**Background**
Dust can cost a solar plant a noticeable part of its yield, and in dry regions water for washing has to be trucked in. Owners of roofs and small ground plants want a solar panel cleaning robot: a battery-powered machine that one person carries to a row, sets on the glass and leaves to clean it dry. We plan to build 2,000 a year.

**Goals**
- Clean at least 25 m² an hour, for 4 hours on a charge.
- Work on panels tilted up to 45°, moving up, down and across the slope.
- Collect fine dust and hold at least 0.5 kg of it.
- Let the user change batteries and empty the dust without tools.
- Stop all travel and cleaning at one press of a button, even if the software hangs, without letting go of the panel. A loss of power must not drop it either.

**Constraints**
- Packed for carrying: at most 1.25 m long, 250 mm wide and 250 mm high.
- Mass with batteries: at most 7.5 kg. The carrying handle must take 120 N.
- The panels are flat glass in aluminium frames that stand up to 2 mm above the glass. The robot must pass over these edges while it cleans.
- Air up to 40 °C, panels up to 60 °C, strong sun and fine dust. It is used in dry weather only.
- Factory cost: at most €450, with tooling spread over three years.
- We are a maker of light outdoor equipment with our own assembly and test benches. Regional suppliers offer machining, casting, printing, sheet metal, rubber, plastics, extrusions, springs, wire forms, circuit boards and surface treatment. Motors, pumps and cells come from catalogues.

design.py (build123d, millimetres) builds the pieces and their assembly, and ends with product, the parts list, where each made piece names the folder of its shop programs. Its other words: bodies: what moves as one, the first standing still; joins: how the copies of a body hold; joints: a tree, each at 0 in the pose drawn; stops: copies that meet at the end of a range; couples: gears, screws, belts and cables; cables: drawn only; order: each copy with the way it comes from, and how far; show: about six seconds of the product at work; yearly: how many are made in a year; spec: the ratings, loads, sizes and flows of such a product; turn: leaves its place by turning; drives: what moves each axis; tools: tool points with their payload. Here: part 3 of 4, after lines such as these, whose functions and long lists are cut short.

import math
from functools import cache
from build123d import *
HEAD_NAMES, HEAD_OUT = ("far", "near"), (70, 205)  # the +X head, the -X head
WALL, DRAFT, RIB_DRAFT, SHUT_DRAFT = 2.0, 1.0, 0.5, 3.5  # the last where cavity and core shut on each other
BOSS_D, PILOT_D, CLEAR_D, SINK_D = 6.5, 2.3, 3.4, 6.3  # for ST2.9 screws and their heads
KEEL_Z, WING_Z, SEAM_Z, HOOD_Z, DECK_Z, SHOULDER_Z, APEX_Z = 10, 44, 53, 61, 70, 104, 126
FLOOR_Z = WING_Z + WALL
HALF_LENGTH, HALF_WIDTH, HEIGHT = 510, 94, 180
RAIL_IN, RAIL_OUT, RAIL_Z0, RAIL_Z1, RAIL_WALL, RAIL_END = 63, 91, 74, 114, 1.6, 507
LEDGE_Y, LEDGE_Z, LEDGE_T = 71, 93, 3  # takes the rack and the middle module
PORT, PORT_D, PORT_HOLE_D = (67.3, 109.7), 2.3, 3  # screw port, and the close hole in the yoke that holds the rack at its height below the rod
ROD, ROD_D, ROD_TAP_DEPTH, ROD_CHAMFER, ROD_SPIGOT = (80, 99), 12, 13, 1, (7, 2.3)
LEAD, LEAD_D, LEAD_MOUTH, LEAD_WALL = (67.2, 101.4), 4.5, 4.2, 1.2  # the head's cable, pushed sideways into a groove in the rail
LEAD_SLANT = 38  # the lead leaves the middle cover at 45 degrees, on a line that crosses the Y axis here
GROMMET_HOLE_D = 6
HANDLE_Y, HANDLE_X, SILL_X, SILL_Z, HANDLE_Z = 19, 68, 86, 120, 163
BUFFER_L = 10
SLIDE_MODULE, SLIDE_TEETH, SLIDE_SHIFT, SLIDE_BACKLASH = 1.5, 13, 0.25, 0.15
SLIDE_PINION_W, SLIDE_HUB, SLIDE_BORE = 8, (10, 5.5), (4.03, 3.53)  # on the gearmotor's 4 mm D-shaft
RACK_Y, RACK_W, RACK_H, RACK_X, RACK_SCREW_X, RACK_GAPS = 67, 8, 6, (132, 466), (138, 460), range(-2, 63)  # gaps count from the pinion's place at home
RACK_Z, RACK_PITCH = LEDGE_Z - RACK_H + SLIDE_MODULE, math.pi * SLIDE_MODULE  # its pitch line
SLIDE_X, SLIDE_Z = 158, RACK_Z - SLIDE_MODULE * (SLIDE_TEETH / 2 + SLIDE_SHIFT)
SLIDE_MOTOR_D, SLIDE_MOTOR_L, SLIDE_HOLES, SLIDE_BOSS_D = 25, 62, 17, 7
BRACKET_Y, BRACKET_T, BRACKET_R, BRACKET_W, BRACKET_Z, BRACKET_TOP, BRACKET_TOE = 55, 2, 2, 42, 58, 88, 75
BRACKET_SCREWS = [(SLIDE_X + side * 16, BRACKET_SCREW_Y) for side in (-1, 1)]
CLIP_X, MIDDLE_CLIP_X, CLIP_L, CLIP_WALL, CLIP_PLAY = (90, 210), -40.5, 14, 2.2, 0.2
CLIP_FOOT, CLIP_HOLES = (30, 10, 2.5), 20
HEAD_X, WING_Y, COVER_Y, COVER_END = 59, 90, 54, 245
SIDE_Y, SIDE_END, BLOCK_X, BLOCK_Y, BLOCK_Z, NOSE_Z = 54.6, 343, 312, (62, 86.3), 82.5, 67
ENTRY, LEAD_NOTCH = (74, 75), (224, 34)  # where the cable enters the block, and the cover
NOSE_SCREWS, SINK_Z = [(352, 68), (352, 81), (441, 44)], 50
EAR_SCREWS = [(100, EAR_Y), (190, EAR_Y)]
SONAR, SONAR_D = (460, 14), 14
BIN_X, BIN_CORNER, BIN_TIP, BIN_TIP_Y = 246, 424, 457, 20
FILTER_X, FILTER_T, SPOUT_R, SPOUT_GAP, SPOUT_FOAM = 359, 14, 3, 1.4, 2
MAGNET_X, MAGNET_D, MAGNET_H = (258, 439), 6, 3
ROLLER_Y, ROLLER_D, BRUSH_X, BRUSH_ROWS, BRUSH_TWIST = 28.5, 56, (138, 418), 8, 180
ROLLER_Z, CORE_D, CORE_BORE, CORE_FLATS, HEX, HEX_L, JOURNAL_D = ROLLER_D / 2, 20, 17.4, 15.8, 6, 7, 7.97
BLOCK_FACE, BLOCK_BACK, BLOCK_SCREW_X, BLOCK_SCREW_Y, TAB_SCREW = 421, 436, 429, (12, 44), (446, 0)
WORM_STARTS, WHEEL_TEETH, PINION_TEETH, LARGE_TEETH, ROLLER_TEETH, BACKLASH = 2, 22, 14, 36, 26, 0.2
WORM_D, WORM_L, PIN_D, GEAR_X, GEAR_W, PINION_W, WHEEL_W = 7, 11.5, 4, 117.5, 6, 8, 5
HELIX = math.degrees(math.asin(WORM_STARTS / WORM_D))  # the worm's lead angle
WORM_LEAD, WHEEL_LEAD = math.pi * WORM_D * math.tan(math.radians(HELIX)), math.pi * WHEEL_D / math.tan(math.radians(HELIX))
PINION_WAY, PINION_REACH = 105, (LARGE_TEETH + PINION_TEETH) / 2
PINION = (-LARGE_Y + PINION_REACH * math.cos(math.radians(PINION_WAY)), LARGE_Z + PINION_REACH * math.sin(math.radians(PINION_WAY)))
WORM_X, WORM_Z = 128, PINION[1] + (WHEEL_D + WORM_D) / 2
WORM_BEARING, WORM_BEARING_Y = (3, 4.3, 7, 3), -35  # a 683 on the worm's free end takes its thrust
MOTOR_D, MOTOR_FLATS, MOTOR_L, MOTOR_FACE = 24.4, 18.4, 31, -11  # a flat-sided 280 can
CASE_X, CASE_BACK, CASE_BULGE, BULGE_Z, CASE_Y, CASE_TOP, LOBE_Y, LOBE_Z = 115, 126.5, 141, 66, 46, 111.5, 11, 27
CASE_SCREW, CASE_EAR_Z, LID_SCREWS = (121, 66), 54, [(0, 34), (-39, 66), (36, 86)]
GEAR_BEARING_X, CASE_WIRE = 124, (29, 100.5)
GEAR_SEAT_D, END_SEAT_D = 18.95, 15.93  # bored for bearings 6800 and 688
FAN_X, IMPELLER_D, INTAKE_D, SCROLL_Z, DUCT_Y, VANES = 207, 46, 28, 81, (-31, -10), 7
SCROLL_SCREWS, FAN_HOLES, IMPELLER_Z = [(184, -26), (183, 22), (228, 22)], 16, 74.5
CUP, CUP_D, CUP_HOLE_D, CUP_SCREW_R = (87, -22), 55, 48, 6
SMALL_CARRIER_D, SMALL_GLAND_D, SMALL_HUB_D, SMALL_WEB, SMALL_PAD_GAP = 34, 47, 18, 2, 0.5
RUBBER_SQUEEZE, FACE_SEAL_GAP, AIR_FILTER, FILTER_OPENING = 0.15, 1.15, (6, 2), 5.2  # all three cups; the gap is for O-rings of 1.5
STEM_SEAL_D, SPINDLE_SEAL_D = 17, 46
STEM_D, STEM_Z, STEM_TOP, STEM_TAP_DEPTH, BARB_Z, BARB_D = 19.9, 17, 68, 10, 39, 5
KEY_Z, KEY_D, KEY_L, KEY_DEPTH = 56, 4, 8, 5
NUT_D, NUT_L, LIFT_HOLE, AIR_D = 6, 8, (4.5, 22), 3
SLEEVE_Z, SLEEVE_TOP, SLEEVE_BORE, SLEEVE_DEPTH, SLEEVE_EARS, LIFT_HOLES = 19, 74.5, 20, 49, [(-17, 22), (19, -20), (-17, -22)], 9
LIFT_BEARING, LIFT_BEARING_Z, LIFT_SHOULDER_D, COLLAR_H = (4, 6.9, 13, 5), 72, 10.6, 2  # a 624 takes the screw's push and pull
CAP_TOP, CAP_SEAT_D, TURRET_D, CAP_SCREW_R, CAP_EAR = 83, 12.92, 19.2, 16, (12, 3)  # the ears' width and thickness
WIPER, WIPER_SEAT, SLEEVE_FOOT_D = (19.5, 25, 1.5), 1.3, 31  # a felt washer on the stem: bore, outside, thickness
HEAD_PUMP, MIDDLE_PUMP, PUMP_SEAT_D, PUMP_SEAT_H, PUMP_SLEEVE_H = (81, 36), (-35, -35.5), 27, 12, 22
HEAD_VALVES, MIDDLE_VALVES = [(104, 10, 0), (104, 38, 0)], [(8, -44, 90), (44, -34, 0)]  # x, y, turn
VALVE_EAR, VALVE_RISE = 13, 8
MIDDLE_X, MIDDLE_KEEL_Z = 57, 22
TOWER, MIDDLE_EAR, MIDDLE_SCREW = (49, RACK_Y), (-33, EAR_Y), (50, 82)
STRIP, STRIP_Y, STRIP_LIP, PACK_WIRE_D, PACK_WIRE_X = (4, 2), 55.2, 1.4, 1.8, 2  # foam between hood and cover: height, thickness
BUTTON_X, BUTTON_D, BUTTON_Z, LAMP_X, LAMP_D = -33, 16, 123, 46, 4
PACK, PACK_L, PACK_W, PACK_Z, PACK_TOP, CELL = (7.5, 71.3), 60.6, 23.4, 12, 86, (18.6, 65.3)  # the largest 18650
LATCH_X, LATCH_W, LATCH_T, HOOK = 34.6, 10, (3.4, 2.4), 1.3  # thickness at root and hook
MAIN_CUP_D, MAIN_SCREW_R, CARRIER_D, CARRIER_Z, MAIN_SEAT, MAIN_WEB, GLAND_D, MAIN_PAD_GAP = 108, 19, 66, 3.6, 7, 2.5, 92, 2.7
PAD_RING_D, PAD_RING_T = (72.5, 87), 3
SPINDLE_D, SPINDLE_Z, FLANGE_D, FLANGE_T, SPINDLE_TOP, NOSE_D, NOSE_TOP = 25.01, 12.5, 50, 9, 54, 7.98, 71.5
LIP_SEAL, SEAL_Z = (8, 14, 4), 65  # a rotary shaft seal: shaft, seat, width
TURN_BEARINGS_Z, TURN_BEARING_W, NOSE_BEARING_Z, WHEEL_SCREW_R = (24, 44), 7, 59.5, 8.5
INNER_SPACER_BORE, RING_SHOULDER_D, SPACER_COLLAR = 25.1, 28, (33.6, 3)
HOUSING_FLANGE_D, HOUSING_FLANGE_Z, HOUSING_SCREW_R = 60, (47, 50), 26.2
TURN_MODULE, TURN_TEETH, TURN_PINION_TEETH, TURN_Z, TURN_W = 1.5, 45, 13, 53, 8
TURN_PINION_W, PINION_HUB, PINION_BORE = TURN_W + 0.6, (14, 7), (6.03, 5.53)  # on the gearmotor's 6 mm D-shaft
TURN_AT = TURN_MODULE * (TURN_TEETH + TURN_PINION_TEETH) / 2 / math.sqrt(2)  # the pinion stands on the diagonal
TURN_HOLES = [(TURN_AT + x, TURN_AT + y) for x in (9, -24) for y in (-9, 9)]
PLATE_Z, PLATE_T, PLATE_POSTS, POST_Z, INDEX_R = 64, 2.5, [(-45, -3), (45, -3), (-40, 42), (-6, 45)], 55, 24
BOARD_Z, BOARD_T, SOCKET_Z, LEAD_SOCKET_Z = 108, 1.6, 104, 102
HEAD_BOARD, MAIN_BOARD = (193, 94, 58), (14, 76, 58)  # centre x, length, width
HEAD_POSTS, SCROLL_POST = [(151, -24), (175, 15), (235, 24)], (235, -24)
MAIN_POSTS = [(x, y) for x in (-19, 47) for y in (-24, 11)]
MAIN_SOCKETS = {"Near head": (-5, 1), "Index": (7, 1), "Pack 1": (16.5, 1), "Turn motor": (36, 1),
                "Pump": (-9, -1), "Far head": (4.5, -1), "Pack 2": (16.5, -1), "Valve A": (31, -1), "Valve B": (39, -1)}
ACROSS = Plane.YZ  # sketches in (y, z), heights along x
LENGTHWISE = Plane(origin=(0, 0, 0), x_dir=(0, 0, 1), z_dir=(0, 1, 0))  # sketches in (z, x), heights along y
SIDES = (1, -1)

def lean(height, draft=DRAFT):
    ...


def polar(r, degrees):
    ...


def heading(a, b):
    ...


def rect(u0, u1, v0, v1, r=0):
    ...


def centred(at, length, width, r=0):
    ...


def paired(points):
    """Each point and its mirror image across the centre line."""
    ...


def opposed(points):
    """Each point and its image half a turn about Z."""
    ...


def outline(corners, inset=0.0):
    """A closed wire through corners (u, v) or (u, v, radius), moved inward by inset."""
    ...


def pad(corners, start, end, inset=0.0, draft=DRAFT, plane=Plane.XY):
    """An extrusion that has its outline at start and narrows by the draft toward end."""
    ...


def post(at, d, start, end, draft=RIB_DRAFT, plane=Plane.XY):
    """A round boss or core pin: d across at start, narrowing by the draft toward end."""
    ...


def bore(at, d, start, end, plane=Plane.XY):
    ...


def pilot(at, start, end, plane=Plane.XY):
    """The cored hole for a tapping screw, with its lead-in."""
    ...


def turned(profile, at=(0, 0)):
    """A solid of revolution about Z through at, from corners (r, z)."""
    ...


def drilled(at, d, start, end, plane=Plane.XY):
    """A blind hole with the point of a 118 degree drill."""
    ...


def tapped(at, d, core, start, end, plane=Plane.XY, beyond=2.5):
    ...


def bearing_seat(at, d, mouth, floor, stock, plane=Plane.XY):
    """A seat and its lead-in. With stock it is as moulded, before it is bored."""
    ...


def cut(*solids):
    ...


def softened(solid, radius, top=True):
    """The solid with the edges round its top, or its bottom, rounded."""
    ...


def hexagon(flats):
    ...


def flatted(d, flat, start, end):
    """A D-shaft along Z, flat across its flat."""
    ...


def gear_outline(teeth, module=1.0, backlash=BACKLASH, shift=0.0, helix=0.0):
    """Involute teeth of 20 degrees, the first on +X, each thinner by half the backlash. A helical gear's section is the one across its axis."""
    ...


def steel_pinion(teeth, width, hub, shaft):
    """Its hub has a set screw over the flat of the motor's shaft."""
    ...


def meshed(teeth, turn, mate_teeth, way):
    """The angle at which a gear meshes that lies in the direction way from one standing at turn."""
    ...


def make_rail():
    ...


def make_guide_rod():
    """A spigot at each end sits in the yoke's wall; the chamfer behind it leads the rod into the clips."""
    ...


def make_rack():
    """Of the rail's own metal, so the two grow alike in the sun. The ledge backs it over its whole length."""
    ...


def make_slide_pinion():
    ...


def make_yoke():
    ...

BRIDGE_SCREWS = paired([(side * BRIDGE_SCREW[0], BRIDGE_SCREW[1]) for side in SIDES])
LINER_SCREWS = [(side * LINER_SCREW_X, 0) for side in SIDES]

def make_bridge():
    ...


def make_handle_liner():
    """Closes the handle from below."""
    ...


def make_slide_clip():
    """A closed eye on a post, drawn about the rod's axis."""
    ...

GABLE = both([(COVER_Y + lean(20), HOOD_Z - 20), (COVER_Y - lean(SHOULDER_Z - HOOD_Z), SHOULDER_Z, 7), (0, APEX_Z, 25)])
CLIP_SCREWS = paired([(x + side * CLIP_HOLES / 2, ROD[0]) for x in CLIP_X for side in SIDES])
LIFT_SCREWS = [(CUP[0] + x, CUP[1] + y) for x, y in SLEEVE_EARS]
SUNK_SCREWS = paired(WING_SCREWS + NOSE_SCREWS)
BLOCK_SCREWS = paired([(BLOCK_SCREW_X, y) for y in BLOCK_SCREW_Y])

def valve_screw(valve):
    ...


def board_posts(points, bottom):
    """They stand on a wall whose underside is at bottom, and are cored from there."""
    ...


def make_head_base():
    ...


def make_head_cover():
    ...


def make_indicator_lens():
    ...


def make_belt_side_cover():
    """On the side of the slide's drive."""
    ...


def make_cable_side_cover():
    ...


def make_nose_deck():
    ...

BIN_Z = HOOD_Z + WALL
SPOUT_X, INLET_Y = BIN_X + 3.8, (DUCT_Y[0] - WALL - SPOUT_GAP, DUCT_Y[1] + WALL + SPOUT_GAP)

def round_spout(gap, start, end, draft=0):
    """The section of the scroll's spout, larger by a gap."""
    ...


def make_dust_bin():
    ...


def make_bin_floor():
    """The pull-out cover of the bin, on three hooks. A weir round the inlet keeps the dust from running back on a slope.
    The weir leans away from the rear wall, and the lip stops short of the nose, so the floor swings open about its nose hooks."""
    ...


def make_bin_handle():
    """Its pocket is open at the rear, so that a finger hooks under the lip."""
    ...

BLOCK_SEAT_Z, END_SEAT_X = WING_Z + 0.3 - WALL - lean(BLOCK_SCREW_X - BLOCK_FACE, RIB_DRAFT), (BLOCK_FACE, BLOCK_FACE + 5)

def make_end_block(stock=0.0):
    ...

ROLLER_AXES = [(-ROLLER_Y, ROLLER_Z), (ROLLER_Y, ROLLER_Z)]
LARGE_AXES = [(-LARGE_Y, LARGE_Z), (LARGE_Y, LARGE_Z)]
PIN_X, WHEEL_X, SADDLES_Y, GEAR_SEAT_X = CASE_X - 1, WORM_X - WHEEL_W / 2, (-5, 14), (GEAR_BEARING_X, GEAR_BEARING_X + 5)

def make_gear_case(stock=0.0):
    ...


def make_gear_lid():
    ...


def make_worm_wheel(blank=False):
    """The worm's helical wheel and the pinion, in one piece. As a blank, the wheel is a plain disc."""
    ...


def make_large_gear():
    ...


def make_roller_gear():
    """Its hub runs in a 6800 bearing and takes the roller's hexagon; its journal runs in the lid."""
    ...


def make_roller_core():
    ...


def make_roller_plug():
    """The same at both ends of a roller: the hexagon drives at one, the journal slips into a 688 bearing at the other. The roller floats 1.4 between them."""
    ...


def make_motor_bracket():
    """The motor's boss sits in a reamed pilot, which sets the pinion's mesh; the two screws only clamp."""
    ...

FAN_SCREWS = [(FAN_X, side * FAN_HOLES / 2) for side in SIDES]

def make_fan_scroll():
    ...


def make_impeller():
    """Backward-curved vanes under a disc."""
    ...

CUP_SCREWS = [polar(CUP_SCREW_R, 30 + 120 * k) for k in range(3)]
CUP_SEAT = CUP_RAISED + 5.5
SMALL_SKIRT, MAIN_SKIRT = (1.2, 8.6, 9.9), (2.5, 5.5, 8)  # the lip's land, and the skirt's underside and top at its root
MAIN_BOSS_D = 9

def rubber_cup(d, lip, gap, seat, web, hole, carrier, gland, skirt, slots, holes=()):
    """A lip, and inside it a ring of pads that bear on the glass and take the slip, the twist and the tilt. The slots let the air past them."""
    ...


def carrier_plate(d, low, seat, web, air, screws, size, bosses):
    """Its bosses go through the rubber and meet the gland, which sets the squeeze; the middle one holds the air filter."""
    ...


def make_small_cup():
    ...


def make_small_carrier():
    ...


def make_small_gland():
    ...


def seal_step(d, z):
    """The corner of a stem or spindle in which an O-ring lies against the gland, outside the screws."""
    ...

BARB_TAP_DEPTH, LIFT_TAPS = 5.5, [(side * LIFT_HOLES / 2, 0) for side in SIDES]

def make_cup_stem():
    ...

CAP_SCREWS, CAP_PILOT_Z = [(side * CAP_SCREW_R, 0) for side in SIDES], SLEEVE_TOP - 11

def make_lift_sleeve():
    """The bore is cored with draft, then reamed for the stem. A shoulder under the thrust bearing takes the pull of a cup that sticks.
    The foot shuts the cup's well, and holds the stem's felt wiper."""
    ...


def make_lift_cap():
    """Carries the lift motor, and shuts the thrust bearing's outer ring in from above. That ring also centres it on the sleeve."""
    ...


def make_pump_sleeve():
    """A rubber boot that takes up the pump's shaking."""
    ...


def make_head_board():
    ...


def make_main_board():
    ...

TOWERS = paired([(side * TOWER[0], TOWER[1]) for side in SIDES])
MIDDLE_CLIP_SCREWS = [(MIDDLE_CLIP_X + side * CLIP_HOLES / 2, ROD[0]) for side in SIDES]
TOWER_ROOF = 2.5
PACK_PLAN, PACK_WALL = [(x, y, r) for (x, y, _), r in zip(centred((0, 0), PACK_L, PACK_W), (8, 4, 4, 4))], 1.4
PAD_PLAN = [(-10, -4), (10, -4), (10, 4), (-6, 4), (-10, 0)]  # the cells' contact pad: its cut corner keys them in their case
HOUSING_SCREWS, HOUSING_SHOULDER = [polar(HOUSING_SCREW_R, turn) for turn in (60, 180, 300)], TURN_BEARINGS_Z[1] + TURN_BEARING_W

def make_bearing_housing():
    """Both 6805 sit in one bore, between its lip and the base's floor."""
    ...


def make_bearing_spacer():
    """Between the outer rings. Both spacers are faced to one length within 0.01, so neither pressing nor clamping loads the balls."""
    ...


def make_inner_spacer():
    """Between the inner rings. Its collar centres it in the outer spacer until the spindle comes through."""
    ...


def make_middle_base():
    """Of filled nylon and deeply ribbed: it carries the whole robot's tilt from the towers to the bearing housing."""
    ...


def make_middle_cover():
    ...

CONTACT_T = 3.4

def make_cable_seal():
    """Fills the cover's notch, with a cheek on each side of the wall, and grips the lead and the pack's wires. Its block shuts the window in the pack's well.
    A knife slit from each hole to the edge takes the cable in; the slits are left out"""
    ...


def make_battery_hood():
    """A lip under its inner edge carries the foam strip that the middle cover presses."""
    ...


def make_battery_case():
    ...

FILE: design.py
def latch_arm(side):
    """Pinched inward with 7 N, its hook lets go of the wing's floor."""
    x, top, (root, neck) = LATCH_X, FLOOR_Z + 0.1, LATCH_T
    corners = [(PACK_Z + 1, x - 0.3 - root), (PACK_Z + 1, x - 0.3), (top, x), (top, x + 0.1 + HOOK), (top + 0.6, x + 0.1 + HOOK), (top + 4.5, x - 0.6),
               (top + 4.5, x - neck + 0.1)]
    return pad([(z, side * u) for z, u in corners], -6, 6, draft=0, plane=LENGTHWISE) & pad(rect(-50, 50, -LATCH_W / 2, LATCH_W / 2), PACK_Z, SEAM_Z,
            draft=RIB_DRAFT)


def make_battery_foot():
    with BuildPart() as foot:
        add(pad(centred((0, 0), 2 * LATCH_X - 0.6, PACK_W, 4), PACK_Z + WALL, PACK_Z))
        add([latch_arm(side) for side in SIDES])
        add([pad(centred((side * CELL[0] / 2, way * 8.7), 3, 3, 0.5), PACK_Z + WALL, PACK_Z + WALL + 2.5) for side in SIDES for way in SIDES])
    return foot.part


MAIN_SCREWS = [polar(MAIN_SCREW_R, 90 * k) for k in range(4)]
WHEEL_SCREWS = [polar(WHEEL_SCREW_R, 45 + 90 * k) for k in range(4)]
SPINDLE_BORE, WHEEL_TAP_DEPTH, WEB_Z = (8, 36), 9, SPINDLE_TOP + 2.5
FLANGE_TAP_DEPTH, FLANGE_DRILL_DEPTH = 6.1, 7.2  # blind, so that no air passes the cup's screws
SPINDLE_PROFILE = [(FLANGE_D / 2, SPINDLE_Z), (FLANGE_D / 2, SPINDLE_Z + FLANGE_T - 0.5), (FLANGE_D / 2 - 0.5, SPINDLE_Z + FLANGE_T),
                   (RING_SHOULDER_D / 2, SPINDLE_Z + FLANGE_T), (RING_SHOULDER_D / 2, TURN_BEARINGS_Z[0]), (SPINDLE_D / 2, TURN_BEARINGS_Z[0]),
                   (SPINDLE_D / 2, SPINDLE_TOP - 1.5), (SPINDLE_D / 2 - 0.6, SPINDLE_TOP), (NOSE_D / 2, SPINDLE_TOP),
                   (NOSE_D / 2, NOSE_TOP - 2), (NOSE_D / 2 - 0.7, NOSE_TOP)]


def make_spindle():
    """Hollow, and still on the glass with its cup: the robot turns round it. The lip seal runs on its hard-anodised nose, whose taper leads it on."""
    with BuildPart() as spindle:
        add(turned(SPINDLE_PROFILE + [(0, NOSE_TOP), (0, SPINDLE_Z)]))
        cut(drilled((0, 0), SPINDLE_BORE[0], SPINDLE_Z, SPINDLE_Z + SPINDLE_BORE[1]), bore((0, 0), AIR_D, SPINDLE_Z, NOSE_TOP))
        cut(seal_step(SPINDLE_SEAL_D, SPINDLE_Z))
        cut(*[tapped(at, 4, 3.3, SPINDLE_Z, SPINDLE_Z + FLANGE_TAP_DEPTH, beyond=FLANGE_DRILL_DEPTH - FLANGE_TAP_DEPTH) for at in MAIN_SCREWS])
        cut(*[tapped(at, 3, 2.5, SPINDLE_TOP, SPINDLE_TOP - WHEEL_TAP_DEPTH) for at in WHEEL_SCREWS])
    return spindle.part


def make_turn_wheel():
    top, rim = TURN_Z + TURN_W, TURN_MODULE * (TURN_TEETH / 2 - 1.25) - 3
    with BuildPart() as wheel:
        extrude(Pos(0, 0, TURN_Z) * gear_outline(TURN_TEETH, TURN_MODULE), TURN_W, dir=(0, 0, 1))
        cut(post((0, 0), 2 * rim, top, WEB_Z), post((0, 0), 2 * rim, TURN_Z, SPINDLE_TOP))
        add([post((0, 0), SPINDLE_D + 3.7, SPINDLE_TOP, HOUSING_SHOULDER), post((-INDEX_R, 0), 11.6, WEB_Z, top - 0.5)])
        add(post((0, 0), NOSE_D + 2.6, WEB_Z, NOSE_BEARING_Z - 0.2))  # a shoulder under the nose bearing's inner ring
        cut(bore((0, 0), SPINDLE_D + 0.25, 45, SPINDLE_TOP), bore((0, 0), NOSE_D + 0.4, 45, top),
            bore((-INDEX_R, 0), MAGNET_D + 0.1, top - 0.5 - MAGNET_H, top))
        cut(*[bore(at, 3.2, SPINDLE_TOP, top) for at in WHEEL_SCREWS])
    return wheel.part


def make_turn_pinion():
    return steel_pinion(gear_outline(TURN_PINION_TEETH, TURN_MODULE, 2 * BACKLASH), TURN_PINION_W, PINION_HUB, PINION_BORE)


PLATE_PLAN = [(-51, -9, 4), (-23, -9, 4), (-23, -28, 4), (51, -28, 4), (51, 50.5, 4), (-46, 50.5, 4), (-51, 30, 4)]
PLATE_TOP, NOSE_SEAT_Z = PLATE_Z + PLATE_T, (NOSE_BEARING_Z, NOSE_BEARING_Z + 5)


def make_drive_deck(stock=0.0):
    """Carries the turn motor and the main board; its cap takes the spindle's sealed nose and passes the vacuum on to a barb.
    A 688 bearing under the lip seal centres the deck on the nose, and keeps the gears' side load off the lip. Both seats are bored in one set-up."""
    cap, seal_top = NOSE_TOP + 3.5, SEAL_Z + LIP_SEAL[2]
    with BuildPart() as deck:
        add(pad(PLATE_PLAN, PLATE_Z, PLATE_TOP))
        add([pad(rect(-48, 48, 10.5, 12.3), PLATE_TOP, PLATE_TOP + 6), post((0, 0), NOSE_D + 5.4, PLATE_TOP, cap), post((0, 0), 3.4, cap, cap + 7, 2)])
        add([post((0, 0), 20.4, PLATE_Z, NOSE_BEARING_Z), post((0, 0), LIP_SEAL[1] + 4.4, PLATE_TOP, seal_top + WALL)])
        add([post(at, BOSS_D, PLATE_Z, POST_Z) for at in PLATE_POSTS])
        board_posts(MAIN_POSTS, PLATE_Z)
        cut(bearing_seat((0, 0), END_SEAT_D, *NOSE_SEAT_Z, stock), bearing_seat((0, 0), LIP_SEAL[1], NOSE_SEAT_Z[1], seal_top, stock))
        cut(post((0, 0), NOSE_D + 1.4, seal_top, cap - WALL), bore((0, 0), 1.5, PLATE_Z, cap + 7))
        cut(bore((TURN_AT, TURN_AT), 9, PLATE_Z, PLATE_TOP), *[bore(at, CLEAR_D, PLATE_Z, PLATE_TOP) for at in TURN_HOLES])
        cut(*[pilot(at, POST_Z, PLATE_Z + 0.5) for at in PLATE_POSTS])
    return deck.part


PAD_RING_Z = MAIN_SEAT + MAIN_WEB - PAD_RING_T


def make_main_cup():
    """A groove over the pads takes the pad ring, which leaves 3.8 of rubber between metal and glass."""
    with BuildPart() as cup:
        add(rubber_cup(MAIN_CUP_D, 0, MAIN_PAD_GAP, MAIN_SEAT, MAIN_WEB, MAIN_BOSS_D + 0.2, CARRIER_D, GLAND_D, MAIN_SKIRT, 8, MAIN_SCREWS))
        cut(turned(rect(PAD_RING_D[0] / 2 - 0.1, PAD_RING_D[1] / 2 + 0.1, PAD_RING_Z, SPINDLE_Z)))
    return cup.part


def make_pad_ring():
    """Backs the main cup's pads. On 45 degrees with full bins, 3.5 N m lifts the brush's end by 0.7 in the cup and 0.3 in the base, of the 2.8 that it bites."""
    with BuildPart() as backing:
        with BuildSketch(Plane.XY.offset(PAD_RING_Z)):
            Circle(PAD_RING_D[1] / 2)
            Circle(PAD_RING_D[0] / 2, mode=Mode.SUBTRACT)
        extrude(amount=PAD_RING_T)
    return backing.part


def make_main_carrier():
    return carrier_plate(CARRIER_D, CARRIER_Z, MAIN_SEAT, MAIN_WEB, 4.8, MAIN_SCREWS, 4, [(at, MAIN_BOSS_D) for at in [(0, 0), *MAIN_SCREWS]])


GLAND_HOLES = [((0, 0), FILTER_OPENING), *[(at, 4.5) for at in MAIN_SCREWS]]


def make_main_gland():
    """A stiff disc over the whole ring of pads."""
    with BuildPart() as gland:
        with BuildSketch(Plane.XY.offset(MAIN_SEAT + MAIN_WEB)):
            Circle(GLAND_D / 2)
            for at, d in GLAND_HOLES:
                with Locations(at):
                    Circle(d / 2, mode=Mode.SUBTRACT)
        extrude(amount=SPINDLE_Z - MAIN_SEAT - MAIN_WEB)
    return gland.part


# ---------------------------------------------------------------- bought parts

O = (0, 0)


def solid_of(*solids, less=()):
    with BuildPart() as part:
        add(list(solids))
        if less:
            cut(*less)
    return part.part


def box(length, width, start, end, at=O, r=0):
    return pad(centred(at, length, width, r), start, end, draft=0)


def pan_screw(d, length, head_d, head_h, point=0.0):
    """ISO 7045, or with a point ISO 7049; cross recess."""
    tip = [(0, -length), (0.3, -length), (d / 2, point - length)] if point else [(0, -length), (0.38 * d, -length), (d / 2, 0.12 * d - length)]
    body = turned(tip + [(d / 2, 0), (head_d / 2, 0), (head_d / 2, 0.5 * head_h), (0.3 * head_d, head_h), (0, head_h)])
    return solid_of(body, less=[box(0.55 * head_d, 0.12 * head_d, 0.4 * head_h, head_h), box(0.12 * head_d, 0.55 * head_d, 0.4 * head_h, head_h)])


def tapping_screw(d, length):
    return pan_screw(d, length, 1.9 * d, 0.83 * d, 0.8 * d)


def flanged_screw(d, length):
    """ISO 7380-2"""
    body = turned([(0, -length), (0.38 * d, -length), (d / 2, 0.12 * d - length), (d / 2, 0), (1.175 * d, 0), (1.175 * d, 0.2 * d), (0.9 * d, 0.2 * d),
                   (0.7 * d, 0.42 * d), (0.4 * d, 0.55 * d), (0, 0.55 * d)])
    return solid_of(body, less=[pad(hexagon(0.63 * d), 0.15 * d, d, draft=0)])


def thin_nut(d, flats, height):
    """ISO 4035"""
    return solid_of(pad(hexagon(flats), 0, height, draft=0), less=[bore(O, d, 0, height)])


def countersunk_screw(d, length):
    """ISO 10642"""
    body = turned([(0, -length), (0.4 * d, -length), (d / 2, 0.1 * d - length), (d / 2, -0.62 * d), (1.12 * d, 0), (0, 0)])
    return solid_of(body, less=[pad(hexagon(0.63 * d), -0.44 * d, 0, draft=0)])


def set_screw(d, length):
    """ISO 4026"""
    return solid_of(turned([(0, -length), (d / 3, -length), (d / 2, d / 6 - length), (d / 2, 0), (0, 0)]), less=[pad(hexagon(d / 2), -0.4 * d, 0, draft=0)])


def ring(inner, outer, start, end):
    return solid_of(bore(O, outer, start, end), less=[bore(O, inner, start, end)])


def bearing(inner, split, outer, width):
    """The inner ring, and the outer ring with balls and seals."""
    face = outer / 2 - min(1.5, (outer - split) / 3)
    return ring(inner, split, 0, width), solid_of(turned([(outer / 2, 0), (outer / 2, width), (face, width), (split / 2 + 0.1, width - 0.3),
                                                          (split / 2 + 0.1, 0.3), (face, 0)]))

def dowel(d, length):
    return solid_of(turned([(0, 0), (d / 2 - 0.4, 0), (d / 2, 0.4), (d / 2, length - 0.4), (d / 2 - 0.4, length), (0, length)]))


def female(d, pitch, points, depth):
    """Tapped holes in the face z = 0 of a bought unit."""
    return [{"male": False, "d": d, "pitch": pitch, "from": [x, y, 0], "to": [x, y, -depth]} for x, y in points]


SLIDE_TAPS = [(0, side * SLIDE_HOLES / 2) for side in SIDES]


def slide_motor():
    case = solid_of(bore(O, SLIDE_MOTOR_D, -23, 0), bore(O, SLIDE_BOSS_D, 0, 2.5), bore(O, MOTOR_D, -54, -23), bore(O, 14, -60, -54), bore(O, 24, -SLIDE_MOTOR_L, -60),
                    less=[bore(O, 4.1, -8, 3), *[bore(at, 3, -5, 0) for at in SLIDE_TAPS]])
    return case, solid_of(bore(O, 4, -7.9, 3), flatted(4, 3.5, 3, 12))


def worm():
    """Right-hand threads of normal module 1; the section across the axis is screwed along it."""
    tip, root, slope = WORM_D / 2 + 1, WORM_D / 2 - 1.25, math.tan(math.radians(20)) / math.cos(math.radians(HELIX))
    half = lambda r: (WORM_LEAD / WORM_STARTS / 4 - 0.07 + (WORM_D / 2 - r) * slope) * 360 / WORM_LEAD
    edges = []
    for k in range(WORM_STARTS):
        at = lambda r, side, start=k: polar(r, 360 * start / WORM_STARTS + side * half(r))
        edges += [Edge.make_spline([Vector(at(tip + (root - tip) * n / 4, side)) for n in range(5)]) for side in SIDES]
        edges += [Edge.make_three_point_arc(at(tip, -1), at(tip, 0), at(tip, 1)),
                  Edge.make_three_point_arc(at(root, 1), at(root, 0, k + 0.5), at(root, -1, k + 1))]
    return Solid.extrude_linear_with_rotation(Face(Wire(edges)), (0, 0, 0), (0, 0, WORM_L), 360 * WORM_L / WORM_LEAD)


def brush_motor():
    """The worm ends in a shoulder and a journal for its bearing."""
    start, end = MOTOR_FACE - PINION[0] - WORM_L / 2, MOTOR_FACE - WORM_BEARING_Y
    case = solid_of(bore(O, MOTOR_D, -MOTOR_L, 0) & box(30, MOTOR_FLATS, -MOTOR_L, 0), bore(O, 6.2, 0, 1.5), bore(O, 6.4, -MOTOR_L - 1.8, -MOTOR_L),
                    less=[bore(O, 2.1, -26, 2)])
    return case, solid_of(Pos(0, 0, start) * worm(), bore(O, 2, -25.9, start + 1), bore(O, 4.2, start + WORM_L - 1, end - WORM_BEARING[3]),
                          bore(O, WORM_BEARING[0] + 0.005, start + WORM_L, end))


FAN_TAPS = [(0, side * FAN_HOLES / 2) for side in SIDES]


def fan_motor():
    case = solid_of(softened(bore(O, 28, -15, 0), 1.5, top=False), bore(O, 8, 0, 1.5), less=[bore(O, 3.1, -13, 2), *[bore(at, 3, -5, 0) for at in FAN_TAPS]])
    return case, solid_of(bore(O, 3, -12.9, 4), flatted(3, 2.5, 4, 10.5))


LIFT_THREAD = (0.5, 36)  # from the motor's face


def lift_motor():
    case = solid_of(box(12, 10, -9, 0), bore(O, 12, -24, -9) & box(12, 10, -24, -9), box(12, 10, -28, -24, r=2),
                    less=[bore(O, 3.1, -6, 0), *[bore(at, 1.6, -3, 0) for at in LIFT_TAPS]])
    return case, solid_of(bore(O, 3, -5.9, LIFT_THREAD[0]), bore(O, 4, *LIFT_THREAD))


TURN_TAPS = [(x - TURN_AT, TURN_AT - y) for x, y in TURN_HOLES]


def turn_motor():
    """A worm gearmotor, its can lying beside the gearbox."""
    case = solid_of(box(46, 32, -22, 0, (-8, 0), 3), bore((0, -12.4), MOTOR_D, -31, -62, ACROSS), bore((0, -12.4), 20, -62, -69, ACROSS), bore(O, 8.8, 0, 2),
                    less=[bore(O, 6.1, -16, 3), *[bore(at, 3, -6, 0) for at in TURN_TAPS]])
    return case, solid_of(bore(O, 6, -15.9, 4), flatted(6, 5.5, 4, 20))


PUMP_L, PUMP_PORTS, VALVE_H, VALVE_PORTS, NIPPLE_L = 58, (-6, 6), 24, (-5, 0, 5), 6


def pump():
    return solid_of(bore(O, MOTOR_D, 0, 31), bore(O, 27, 31, PUMP_L), *[bore((x, 0), 3.4, PUMP_L, PUMP_L + NIPPLE_L) for x in PUMP_PORTS])


def valve():
    """Two of its barbs are one through port, so the valves chain without a tee; the third goes to the pump, and the vent is underneath."""
    return solid_of(box(13, 15, 0, VALVE_H, r=1), box(8, 12, 0, 2, (0, VALVE_EAR - 2), 1),
                    *[bore((x, 0), 3, VALVE_H, VALVE_H + NIPPLE_L) for x in VALVE_PORTS], less=[bore((0, VALVE_EAR), 3.2, 0, 2)])


def barb():
    return solid_of(bore(O, 3, -4, 0), bore(O, BARB_D, 0, 6), post(O, 3.4, 6, 12, 3), less=[bore(O, 1.6, -4, 12)])


def brush():
    """Helical rows of fibre on a sleeve."""
    corners = [polar(r, 360 * k / BRUSH_ROWS + turn) for k in range(BRUSH_ROWS) for r, turn in ((12, -8), (ROLLER_D / 2, -5), (ROLLER_D / 2, 5), (12, 8))]
    length = BRUSH_X[1] - BRUSH_X[0]
    return solid_of(Solid.extrude_linear_with_rotation(Face(outline(corners)), (0, 0, 0), (0, 0, length), BRUSH_TWIST),
                    less=[bore(O, CORE_D + 0.1, -1, length + 1)])


def pleated_filter():
    """Pleated paper in a foam rim, which is 0.6 larger all round than the bin."""
    body = lambda inset, floor: pad(GABLE, FILTER_X - FILTER_T / 2, FILTER_X + FILTER_T / 2, inset, 0, ACROSS) & box(600, 200, floor, HEIGHT, (FILTER_X, 0))
    folds = [(FILTER_X + (-1) ** k * (FILTER_T / 2 - 1.5), 2.5 * k) for k in range(-20, 21)]
    paper = pad([(x - 0.8, y) for x, y in folds] + [(x + 0.8, y) for x, y in folds[::-1]], HOOD_Z, APEX_Z, draft=0)
    return solid_of(body(WALL - 0.6, BIN_Z - 0.6), less=[body(WALL + 4, BIN_Z + 4) - paper,
                                                         *[box(20, 6.6, HOOD_Z, BIN_Z + 4, (FILTER_X, side * COVER_Y)) for side in SIDES]])


def spout_seal():
    return solid_of(round_spout(SPOUT_FOAM, BIN_X - 0.5, SPOUT_X - 1.3), less=[round_spout(0, BIN_X - 1, SPOUT_X)])


def cell_pack():
    """Three 18650 cells under their strips, protection board and contact pads."""
    low = PACK_Z + WALL
    return solid_of(*[bore((k * (CELL[0] + 0.05), 0), CELL[0], low, low + CELL[1]) for k in (-1, 0, 1)], box(50, 16, low + CELL[1], PACK_TOP - PACK_WALL),
                    pad(PAD_PLAN, low + CELL[1], PACK_TOP, draft=0))


def push_button():
    return solid_of(softened(bore(O, BUTTON_D + 3, 0, 1.8), 0.8), softened(bore(O, 12.5, 1, 3), 1), bore(O, BUTTON_D, -12, 0), bore(O, 13, -19, -12))


def o_ring(inner, cord):
    with BuildPart() as seal:
        Torus((inner + cord) / 2, cord / 2)
    return seal.part


def lip_seal():
    """Its lip opens downward, so the outside air presses it on to the nose."""
    shaft, seat, width = LIP_SEAL
    r, R = shaft / 2, seat / 2
    return solid_of(turned([(R - 0.9, 0), (R + 0.08, 0), (R + 0.08, width - 0.4), (R - 0.3, width), (r + 0.4, width), (r + 0.4, 2.4), (r - 0.15, 1.2),
                            (r + 0.3, 0.5), (r + 1.1, 0.5), (r + 1.1, width - 1), (R - 0.9, width - 1)]))


def grommet():
    """Split along one side, so it goes round the laid cable, which it grips and whose bend it eases. Its flange lies on the wall at z = 0."""
    r, groove = LEAD_D / 2, GROMMET_HOLE_D / 2 + 0.1
    body = turned([(r, -4), (groove, -4), (groove + 0.6, -2.9), (groove, -2.9), (groove, 0), (4.4, 0), (4.4, 1.2), (3.3, 1.6), (2.8, 5), (r, 5)])
    return solid_of(body, less=[box(5, 0.2, -4, 5, (2.5, 0)), *[box(3, 10, -4, -2.7, (side * 4, 0)) for side in SIDES]])


# ---------------------------------------------------------------- where everything goes

HALF_TURNS = [Location(), Rot(0, 0, 180)]
HEADS = [turn * Pos(out, 0, 0) for turn, out in zip(HALF_TURNS, HEAD_OUT)]
HERE, FLIP = [Location()], Rot(180, 0, 0)


def upright(points, z):
    return [Pos(x, y, z) for x, y in points]


def inverted(points, z):
    return [Pos(x, y, z) * FLIP for x, y in points]


def on_axis(at, x, turn=0.0):
    """Local Z along +X through at = (y, z), turned about it."""
    return ACROSS.location * Pos(*at, x) * Rot(0, 0, turn)


def twice(half):
    return [turn * place for turn in HALF_TURNS for place in half]


def end_face(z):
    return HALF_LENGTH - lean(z - RAIL_Z0, RIB_DRAFT)


def air_parts(pump_at, valves, floor):
    return {"Pump sleeve": upright([pump_at], floor), "Vacuum pump": upright([pump_at], floor + 2),
            "Valve": [Pos(x, y, floor + VALVE_RISE) * Rot(0, 0, turn) for x, y, turn in valves],
            "Valve screw": upright(map(valve_screw, valves), floor + VALVE_RISE + 2)}


PINION_TURN, WORM_TURN = 90, 93  # in mesh with each other
LARGE_TURNS = [meshed(PINION_TEETH, PINION_TURN, LARGE_TEETH, PINION_WAY + 180)]
LARGE_TURNS.append(meshed(LARGE_TEETH, LARGE_TURNS[0], LARGE_TEETH, 0))
ROLLERS = [(at, meshed(LARGE_TEETH, turn, ROLLER_TEETH, heading(large, at))) for at, large, turn in zip(ROLLER_AXES, LARGE_AXES, LARGE_TURNS)]
TURN_PINION = Pos(TURN_AT, TURN_AT) * Rot(0, 0, meshed(TURN_TEETH, 0, TURN_PINION_TEETH, 45))
SLIDE_AXIS = LENGTHWISE.location * Pos(SLIDE_Z, SLIDE_X, BRACKET_Y)
ON_SLIDE_SHAFT = ("Slide motor shaft", "Slide pinion", "Slide pinion screw")
SLIDE_TURNS = [-360 / SLIDE_TEETH * (out / RACK_PITCH % 1) for out in HEAD_OUT]  # each pinion in mesh with its rack
SLIDE_PINION_Z = 3 + SLIDE_HUB[1]  # from the motor's face, clear of its boss
WORM_AXIS = Plane((WORM_X, MOTOR_FACE, WORM_Z), (0, 0, 1), (0, -1, 0)).location
CUP_AXIS, HOME = Pos(*CUP), (36, 85)

IN_HEAD = {
    **dict.fromkeys(["Head base", "Head cover", "Indicator lens", "Belt side cover", "Cable side cover", "Nose deck", "Dust bin", "Bin floor", "Bin handle",
                     "Filter", "End block", "Gear case", "Gear lid", "Motor bracket", "Fan scroll", "Spout seal"], HERE),
    **dict.fromkeys(["Lift sleeve", "Lift cap", "Cup stem", "Small gland", "Small cup", "Small carrier"], [CUP_AXIS]),
    **dict.fromkeys(["Slide motor", "Slide motor shaft"], [SLIDE_AXIS]),
    **dict.fromkeys(["Worm bearing inner", "Worm bearing outer"], [LENGTHWISE.location * Pos(WORM_Z, WORM_X, WORM_BEARING_Y)]),
    **dict.fromkeys(["Lift bearing inner", "Lift bearing outer"], upright([CUP], LIFT_BEARING_Z)),
    **dict.fromkeys(["Fan motor", "Fan motor shaft"], inverted([(FAN_X, 0)], SCROLL_Z)),
    **dict.fromkeys(["Lift motor", "Lift motor shaft"], inverted([CUP], CAP_TOP)),
    **dict.fromkeys(["Gear bearing inner", "Gear bearing outer"], [on_axis(at, GEAR_BEARING_X) for at in ROLLER_AXES]),
    **dict.fromkeys(["End bearing inner", "End bearing outer"], [on_axis(at, BLOCK_FACE) for at in ROLLER_AXES]),
    **dict.fromkeys(["Roller core", "Brush"], [on_axis(at, BRUSH_X[0], turn) for at, turn in ROLLERS]),
    **air_parts(HEAD_PUMP, HEAD_VALVES, KEEL_Z + WALL),
    "Roller plug": [place for at, turn in ROLLERS for place in (on_axis(at, BRUSH_X[0], turn) * FLIP, on_axis(at, BRUSH_X[1], turn))],
    "Roller gear": [on_axis(at, GEAR_X, turn) for at, turn in ROLLERS],
    "Large gear": [on_axis(at, GEAR_X, turn) for at, turn in zip(LARGE_AXES, LARGE_TURNS)],
    "Worm wheel": [on_axis(PINION, WHEEL_X - PINION_W, PINION_TURN)],
    "Gear pin": [on_axis(at, PIN_X) for at in LARGE_AXES],
    "Wheel pin": [on_axis(PINION, PIN_X)],
    "Brush motor": [WORM_AXIS],
    "Brush motor worm": [WORM_AXIS * Rot(0, 0, WORM_TURN)],
    "Slide pinion": [SLIDE_AXIS * Pos(0, 0, SLIDE_PINION_Z)],
    "Impeller": [Pos(FAN_X, 0)],
    "Stem seal": upright([CUP], STEM_Z + FACE_SEAL_GAP / 2),
    "Air filter": upright([CUP], CUP_SEAT + SMALL_WEB - AIR_FILTER[1]),
    "Grommet": [on_axis((-ENTRY[0], ENTRY[1]), SIDE_END - 0.6)],
    "Lead nut": upright([CUP], STEM_TOP - NUT_L),
    "Thrust nut": [Pos(*CUP, z) for z in (LIFT_BEARING_Z + LIFT_BEARING[3], LIFT_BEARING_Z - COLLAR_H)],
    "Stem wiper": upright([CUP], SLEEVE_Z),
    "Stem key": [CUP_AXIS * LENGTHWISE.location * Pos(KEY_Z, 0, KEY_DEPTH - STEM_D / 2 - KEY_L)],
    "Barb": [CUP_AXIS * LENGTHWISE.location * Pos(BARB_Z, 0, STEM_D / 2)],
    "Slide clip": [Pos(x, side * ROD[0], ROD[1]) for x in CLIP_X for side in SIDES],
    "Head board": inverted([(HEAD_BOARD[0], 0)], BOARD_Z),
    "Edge sensor": upright(paired([SONAR]), WING_Z + 0.5),
    "Frame sensor": upright([(CASE_SCREW[0], 0)], KEEL_Z + WALL),
    "Hall sensor": [Pos(HEAD_X + WALL + lean(HOME[1] - HOOD_Z), *HOME) * Rot(0, 90 + DRAFT, 0)],
    "Magnet": [Pos(x, 0, z) for z in (HOOD_Z - MAGNET_H, HOOD_Z) for x in MAGNET_X],
    "Clip screw": upright(CLIP_SCREWS, DECK_Z + CLIP_FOOT[2]),
    "Cover screw": upright(paired(EAR_SCREWS), DECK_Z + WALL),
    "Wing screw": inverted(SUNK_SCREWS, SINK_Z - WALL),
    "Bracket screw": upright(BRACKET_SCREWS, BRACKET_Z + BRACKET_T),
    "Case screw": upright(paired([CASE_SCREW]), CASE_EAR_Z + 2.5),
    "Lid screw": [on_axis(at, CASE_X - WALL) * FLIP for at in LID_SCREWS],
    "Scroll screw": inverted(SCROLL_SCREWS, HOOD_Z - WALL),
    "Sleeve screw": upright(LIFT_SCREWS, SLEEVE_Z + 2.5),
    "Block screw": inverted([*BLOCK_SCREWS, TAB_SCREW], BLOCK_SEAT_Z),
    "Board screw": upright([*HEAD_POSTS, SCROLL_POST], BOARD_Z),
    "Slide motor screw": [SLIDE_AXIS * place for place in upright(SLIDE_TAPS, BRACKET_T)],
    "Slide pinion screw": [SLIDE_AXIS * on_axis((0, SLIDE_PINION_Z - SLIDE_HUB[1] / 2), 1.5 + 3)],
    "Fan motor screw": inverted(FAN_SCREWS, SCROLL_Z - WALL),
    "Lift motor screw": [CUP_AXIS * place for place in inverted(LIFT_TAPS, CAP_TOP - WALL)],
    "Cap screw": [CUP_AXIS * place for place in upright(CAP_SCREWS, SLEEVE_TOP + CAP_EAR[1])],
    "Small cup screw": [CUP_AXIS * place for place in inverted(CUP_SCREWS, CUP_SEAT - 3)],
}
IN_FRAME = {
    **dict.fromkeys(["Bridge", "Handle liner", "Middle base", "Middle cover", "Drive deck", "Spindle", "Turn wheel", "Main gland", "Main cup", "Main carrier",
                     "Pad ring", "Bearing housing", "Bearing spacer", "Inner spacer"], HERE),
    **dict.fromkeys(["Rail", "Yoke", "Rack", "Battery hood", "Cable seal"], HALF_TURNS),
    **dict.fromkeys(["Battery case", "Battery foot", "Cell pack"], twice([Pos(*PACK)])),
    **dict.fromkeys(["Turn bearing inner", "Turn bearing outer"], [Pos(0, 0, z) for z in TURN_BEARINGS_Z]),
    **dict.fromkeys(["Nose bearing inner", "Nose bearing outer"], [Pos(0, 0, NOSE_BEARING_Z)]),
    **air_parts(MIDDLE_PUMP, MIDDLE_VALVES, MIDDLE_KEEL_Z + WALL),
    "Guide rod": twice([Pos(0, *ROD)]),
    "Grommet": twice([on_axis((-LEAD[0], LEAD[1]), end_face(LEAD[1]))]),
    "Flange seal": [Pos(0, 0, SPINDLE_Z + FACE_SEAL_GAP / 2)],
    "Air filter": [Pos(0, 0, MAIN_SEAT + MAIN_WEB - AIR_FILTER[1])],
    "Rod buffer": twice([on_axis((side * ROD[0], ROD[1]), RAIL_END - BUFFER_L) for side in SIDES]),
    "Home buffer": twice([Pos(MIDDLE_X - lean(4, RIB_DRAFT), side * 30, SEAM_Z + 4) * Rot(0, -90 - RIB_DRAFT, 0) for side in SIDES]),
    "Slide clip": twice([Pos(MIDDLE_CLIP_X, *ROD)]),
    "Turn motor": inverted([(TURN_AT, TURN_AT)], PLATE_TOP),
    "Turn motor shaft": [TURN_PINION * Pos(0, 0, PLATE_TOP) * FLIP],
    "Pinion screw": [TURN_PINION * on_axis((0, TURN_Z - 0.3 - PINION_HUB[1] / 2), 2.5 + 4)],
    "Turn pinion": [TURN_PINION * Pos(0, 0, TURN_Z - 0.3)],
    "Spindle seal": [Pos(0, 0, SEAL_Z)],
    "Cover strip": twice([Pos(0, STRIP_Y - STRIP[1] / 2, DECK_Z - WALL - STRIP[0])]),
    "Main board": inverted([(MAIN_BOARD[0], 0)], BOARD_Z),
    "Power button": [Pos(BUTTON_X, 0, BUTTON_Z)],
    "Button nut": [Pos(BUTTON_X, 0, BUTTON_Z - 6.5)],
    "Light pipe": [Pos(LAMP_X, 0, BOARD_Z + 2)],
    "Battery contact": twice([Pos(*PACK, PACK_TOP)]),
    "Hall sensor": [Pos(-INDEX_R, 0, PLATE_TOP)],
    "Magnet": [Pos(-INDEX_R, 0, TURN_Z + TURN_W - 0.5 - MAGNET_H), *twice([Pos(MIDDLE_X - WALL - lean(HOME[1] - HOOD_Z), *HOME) * Rot(0, -90 - DRAFT, 0)])],
    "Clip screw": upright(opposed(MIDDLE_CLIP_SCREWS), DECK_Z + CLIP_FOOT[2]),
    "Cover screw": upright(opposed([MIDDLE_EAR]), DECK_Z + WALL),
    "Wing screw": inverted(opposed([MIDDLE_SCREW]), SINK_Z - WALL),
    "Board screw": upright(MAIN_POSTS, BOARD_Z),
    "Deck screw": inverted(PLATE_POSTS, POST_Z - TOWER_ROOF),
    "Bridge screw": inverted(BRIDGE_SCREWS, RAIL_Z1 - RAIL_WALL),
    "Liner screw": inverted(LINER_SCREWS, HANDLE_Z - WALL),
    "Rail end screw": twice([on_axis((side * PORT[0], PORT[1]), end_face(PORT[1])) for side in SIDES]),
    "Rod screw": twice([on_axis((side * ROD[0], ROD[1]), end_face(ROD[1])) for side in SIDES]),
    "Rack screw": twice(inverted([(x, RACK_Y) for x in RACK_SCREW_X], LEDGE_Z - RACK_H)),
    "Housing screw": upright(HOUSING_SCREWS, HOUSING_FLANGE_Z[1]),
    "Tower screw": inverted(TOWERS, LEDGE_Z - TOWER_ROOF),
    "Turn motor screw": inverted(TURN_HOLES, PLATE_Z),
    "Wheel screw": upright(WHEEL_SCREWS, WEB_Z),
    "Main cup screw": inverted(MAIN_SCREWS, CARRIER_Z),
}


def places(name):
    """Every copy's place: those of the far head, of the near head, and of the frame."""
    rolled = lambda turn: SLIDE_AXIS * Rot(0, 0, turn if name in ON_SLIDE_SHAFT else 0) * SLIDE_AXIS.inverse()
    return [head * rolled(turn) * place for head, turn in zip(HEADS, SLIDE_TURNS) for place in IN_HEAD.get(name, [])] + IN_FRAME.get(name, [])


def placed(name, piece):
    return [place * piece for place in places(name)]


if __name__ == "__main__":
    screw, long_screw, board_screw = tapping_screw(2.9, 9.5), tapping_screw(2.9, 13), tapping_screw(2.2, 6.5)
    m3 = lambda length: pan_screw(3, length, 5.6, 2.4)
    turn_bearing, gear_bearing, end_bearing = bearing(25, 28.8, 37, 7), bearing(10, 12.9, 19, 5), bearing(8, 10.6, 16, 5)
    worm_bearing, lift_bearing = bearing(*WORM_BEARING), bearing(*LIFT_BEARING)
    turn_unit, slide_unit, brush_unit, fan_unit, lift_unit = turn_motor(), slide_motor(), brush_motor(), fan_motor(), lift_motor()
    assembly = Compound(children=[
        *placed("Rail", make_rail()),  # Rail
        *placed("Guide rod", make_guide_rod()),  # Guide rod
        *placed("Bridge", make_bridge()),  # Bridge
        *placed("Handle liner", make_handle_liner()),  # Handle liner
        *placed("Yoke", make_yoke()),  # Yoke
        *placed("Rack", make_rack()),  # Rack
        *placed("Slide pinion", make_slide_pinion()),  # Slide pinion
        *placed("Slide clip", make_slide_clip()),  # Slide clip
        *placed("Middle base", make_middle_base()),  # Middle base
        *placed("Middle cover", make_middle_cover()),  # Middle cover
        *placed("Cable seal", make_cable_seal()),  # Cable seal
        *placed("Battery hood", make_battery_hood()),  # Battery hood
        *placed("Battery case", make_battery_case()),  # Battery case
        *placed("Battery foot", make_battery_foot()),  # Battery foot
        *placed("Drive deck", make_drive_deck()),  # Drive deck
        *placed("Bearing housing", make_bearing_housing()),  # Bearing housing
        *placed("Bearing spacer", make_bearing_spacer()),  # Bearing spacer
        *placed("Inner spacer", make_inner_spacer()),  # Inner spacer
        *placed("Spindle", make_spindle()),  # Spindle
        *placed("Turn wheel", make_turn_wheel()),  # Turn wheel
        *placed("Turn pinion", make_turn_pinion()),  # Turn pinion
        *placed("Main gland", make_main_gland()),  # Main gland
        *placed("Pad ring", make_pad_ring()),  # Pad ring
        *placed("Main cup", make_main_cup()),  # Main cup
        *placed("Main carrier", make_main_carrier()),  # Main carrier
        *placed("Main board", make_main_board()),  # Main board
        *placed("Head base", make_head_base()),  # Head base
        *placed("Head cover", make_head_cover()),  # Head cover
        *placed("Indicator lens", make_indicator_lens()),  # Indicator lens
        *placed("Belt side cover", make_belt_side_cover()),  # Belt side cover
        *placed("Cable side cover", make_cable_side_cover()),  # Cable side cover
        *placed("Nose deck", make_nose_deck()),  # Nose deck
        *placed("Dust bin", make_dust_bin()),  # Dust bin
        *placed("Bin floor", make_bin_floor()),  # Bin floor
        *placed("Bin handle", make_bin_handle()),  # Bin handle
        *placed("End block", make_end_block()),  # End block
        *placed("Gear case", make_gear_case()),  # Gear case
        *placed("Gear lid", make_gear_lid()),  # Gear lid
        *placed("Worm wheel", make_worm_wheel()),  # Worm wheel
        *placed("Large gear", make_large_gear()),  # Large gear
        *placed("Roller gear", make_roller_gear()),  # Roller gear
        *placed("Roller core", make_roller_core()),  # Roller core
        *placed("Roller plug", make_roller_plug()),  # Roller plug
        *placed("Motor bracket", make_motor_bracket()),  # Motor bracket
        *placed("Fan scroll", make_fan_scroll()),  # Fan scroll
        *placed("Impeller", make_impeller()),  # Impeller
        *placed("Lift sleeve", make_lift_sleeve()),  # Lift sleeve
        *placed("Lift cap", make_lift_cap()),  # Lift cap
        *placed("Cup stem", make_cup_stem()),  # Cup stem
        *placed("Small gland", make_small_gland()),  # Small gland
        *placed("Small cup", make_small_cup()),  # Small cup
        *placed("Small carrier", make_small_carrier()),  # Small carrier
        *placed("Pump sleeve", make_pump_sleeve()),  # Pump sleeve
        *placed("Head board", make_head_board()),  # Head board
        *placed("Brush", brush()),  # Brush
        *placed("Filter", pleated_filter()),  # Filter
        *placed("Cell pack", cell_pack()),  # Cell pack
        *placed("Vacuum pump", pump()),  # Vacuum pump
        *placed("Valve", valve()),  # Valve
        *placed("Barb", barb()),  # Barb
        *placed("Turn motor", turn_unit[0]),  # Turn motor
        *placed("Turn motor shaft", turn_unit[1]),  # Turn motor shaft
        *placed("Slide motor", slide_unit[0]),  # Slide motor
        *placed("Slide motor shaft", slide_unit[1]),  # Slide motor shaft
        *placed("Brush motor", brush_unit[0]),  # Brush motor
        *placed("Brush motor worm", brush_unit[1]),  # Brush motor worm
        *placed("Fan motor", fan_unit[0]),  # Fan motor
        *placed("Fan motor shaft", fan_unit[1]),  # Fan motor shaft
        *placed("Lift motor", lift_unit[0]),  # Lift motor
        *placed("Lift motor shaft", lift_unit[1]),  # Lift motor shaft
        *placed("Turn bearing inner", turn_bearing[0]),  # Turn bearing inner
        *placed("Turn bearing outer", turn_bearing[1]),  # Turn bearing outer
        *placed("Gear bearing inner", gear_bearing[0]),  # Gear bearing inner
        *placed("Gear bearing outer", gear_bearing[1]),  # Gear bearing outer
        *placed("End bearing inner", end_bearing[0]),  # End bearing inner
        *placed("End bearing outer", end_bearing[1]),  # End bearing outer
        *placed("Nose bearing inner", end_bearing[0]),  # Nose bearing inner
        *placed("Nose bearing outer", end_bearing[1]),  # Nose bearing outer
        *placed("Worm bearing inner", worm_bearing[0]),  # Worm bearing inner
        *placed("Worm bearing outer", worm_bearing[1]),  # Worm bearing outer
        *placed("Lift bearing inner", lift_bearing[0]),  # Lift bearing inner
        *placed("Lift bearing outer", lift_bearing[1]),  # Lift bearing outer
        *placed("Thrust nut", thin_nut(4, 7, COLLAR_H)),  # Thrust nut
        *placed("Stem key", dowel(KEY_D, KEY_L)),  # Stem key
        *placed("Gear pin", dowel(PIN_D, 14)),  # Gear pin
        *placed("Wheel pin", dowel(PIN_D, 24)),  # Wheel pin
        *placed("Lead nut", ring(4, NUT_D + 0.04, 0, NUT_L)),  # Lead nut
        *placed("Spindle seal", lip_seal()),  # Spindle seal
        *placed("Stem seal", o_ring(STEM_SEAL_D, 1.5)),  # Stem seal
        *placed("Stem wiper", ring(*WIPER[:2], 0, WIPER[2])),  # Stem wiper
        *placed("Flange seal", o_ring(SPINDLE_SEAL_D, 1.5)),  # Flange seal

        *placed("Air filter", solid_of(bore(O, AIR_FILTER[0], 0, AIR_FILTER[1]))),  # Air filter
        *placed("Grommet", grommet()),  # Grommet
        *placed("Spout seal", spout_seal()),  # Spout seal
        *placed("Cover strip", solid_of(box(2 * (MIDDLE_X - WALL) - 1, STRIP[1], 0, STRIP[0]))),  # Cover strip
        *placed("Magnet", solid_of(bore(O, MAGNET_D, 0, MAGNET_H))),  # Magnet
        *placed("Rod buffer", ring(ROD_D - 0.2, 16, 0, BUFFER_L)),  # Rod buffer
        *placed("Home buffer", solid_of(post(O, 6, 0, -2, 15))),  # Home buffer
        *placed("Power button", push_button()),  # Power button
        *placed("Button nut", ring(BUTTON_D, 19, 0, 3)),  # Button nut
        *placed("Light pipe", solid_of(softened(bore(O, LAMP_D, 0, 14.6), 0.6))),  # Light pipe
        *placed("Battery contact", solid_of(box(22, 9, 0, CONTACT_T))),  # Battery contact
        *placed("Edge sensor", solid_of(softened(bore(O, SONAR_D, 0, 12), 1, top=False))),  # Edge sensor
        *placed("Frame sensor", solid_of(box(10.8, 13.8, -1.6, 0, r=1), box(13, 18, 0, 3))),  # Frame sensor
        *placed("Hall sensor", solid_of(box(12, 9, 0, 3, r=1))),  # Hall sensor
        *placed("Cover screw", screw),  # Cover screw
        *placed("Wing screw", screw),  # Wing screw
        *placed("Bracket screw", screw),  # Bracket screw
        *placed("Case screw", screw),  # Case screw
        *placed("Lid screw", screw),  # Lid screw
        *placed("Scroll screw", screw),  # Scroll screw
        *placed("Sleeve screw", screw),  # Sleeve screw
        *placed("Valve screw", screw),  # Valve screw
        *placed("Deck screw", screw),  # Deck screw
        *placed("Housing screw", screw),  # Housing screw
        *placed("Bridge screw", screw),  # Bridge screw
        *placed("Liner screw", screw),  # Liner screw
        *placed("Clip screw", long_screw),  # Clip screw
        *placed("Cap screw", long_screw),  # Cap screw
        *placed("Block screw", screw),  # Block screw
        *placed("Rail end screw", long_screw),  # Rail end screw
        *placed("Board screw", board_screw),  # Board screw
        *placed("Slide motor screw", m3(6)),  # Slide motor screw
        *placed("Fan motor screw", m3(6)),  # Fan motor screw
        *placed("Tower screw", m3(6)),  # Tower screw
        *placed("Turn motor screw", m3(8)),  # Turn motor screw
        *placed("Wheel screw", m3(10)),  # Wheel screw
        *placed("Lift motor screw", pan_screw(1.6, 4, 3.2, 1.3)),  # Lift motor screw
        *placed("Slide pinion screw", set_screw(3, 3)),  # Slide pinion screw
        *placed("Pinion screw", set_screw(3, 4)),  # Pinion screw
        *placed("Rack screw", m3(10)),  # Rack screw
        *placed("Rod screw", flanged_screw(4, 12)),  # Rod screw
        *placed("Small cup screw", countersunk_screw(3, 16)),  # Small cup screw
        *placed("Main cup screw", countersunk_screw(4, 14)),  # Main cup screw
    ])


# ---------------------------------------------------------------- cables and hoses

UP, DOWN = (0, 0, 1), (0, 0, -1)
OUTWARD, INWARD, RACKWARD, LOOPWARD = (1, 0, 0), (-1, 0, 0), (0, 1, 0), (0, -1, 0)
WIRE_D, CORD_D, HOSE_D, BEND = 2, 2.6, 4, 3.6  # bends in diameters
TUB_FLOOR, KEEL_FLOOR, GAUGE_Z = KEEL_Z + WALL, MIDDLE_KEEL_Z + WALL, 99
LOOPS = [(555, 80, 60, 100, 0.25), (622, 74, 73, 114, 0)]


def point(head, *xyz):
    """A point of a head, or of the frame, in the product's frame."""
    return [round(v, 3) for v in (xyz if head is None else (HEADS[head] * Pos(*xyz)).position)]


def way(head, direction):
    flip = -1 if head == 1 else 1
    return [flip * direction[0], flip * direction[1], direction[2]]


# A cable's end is a point and the way that it leaves there.
def socket(place, depth=0, z=SOCKET_Z):
    x, side = place
    return (x, side * (HEAD_BOARD[2] / 2 - depth), z), (0, side, 0)


def valve_port(valve, k, floor):
    u, v = polar(VALVE_PORTS[k], valve[2])
    return (valve[0] + u, valve[1] + v, floor + VALVE_RISE + VALVE_H + NIPPLE_L), UP


def valve_coil(valve, floor):
    u, v = polar(1, valve[2] - 90)
    return (valve[0] + 7.5 * u, valve[1] + 7.5 * v, floor + VALVE_RISE + VALVE_H - 6), (u, v, 0)


def pump_port(at, k, floor):
    return (at[0] + PUMP_PORTS[k], at[1], floor + 2 + PUMP_L + NIPPLE_L), UP


def pump_motor(at, turn, floor):
    u, v = polar(1, turn)
    return (at[0] + u * MOTOR_D / 2, at[1] + v * MOTOR_D / 2, floor + PUMP_SLEEVE_H + 4), (u, v, 0)


def middle_lead(name):
    """From its socket through the cable seal, on the slant, into the rail's groove."""
    x, side = MAIN_SOCKETS[name]
    end = MIDDLE_X + 10
    return (LEAD_D, socket(MAIN_SOCKETS[name], z=LEAD[1]), [LEAD_SLANT + abs(x) - MAIN_BOARD[2] / 2, end + LEAD_SLANT - LEAD[0]],
            ((-side * end, side * LEAD[0], LEAD[1]), (side, 0, 0)))
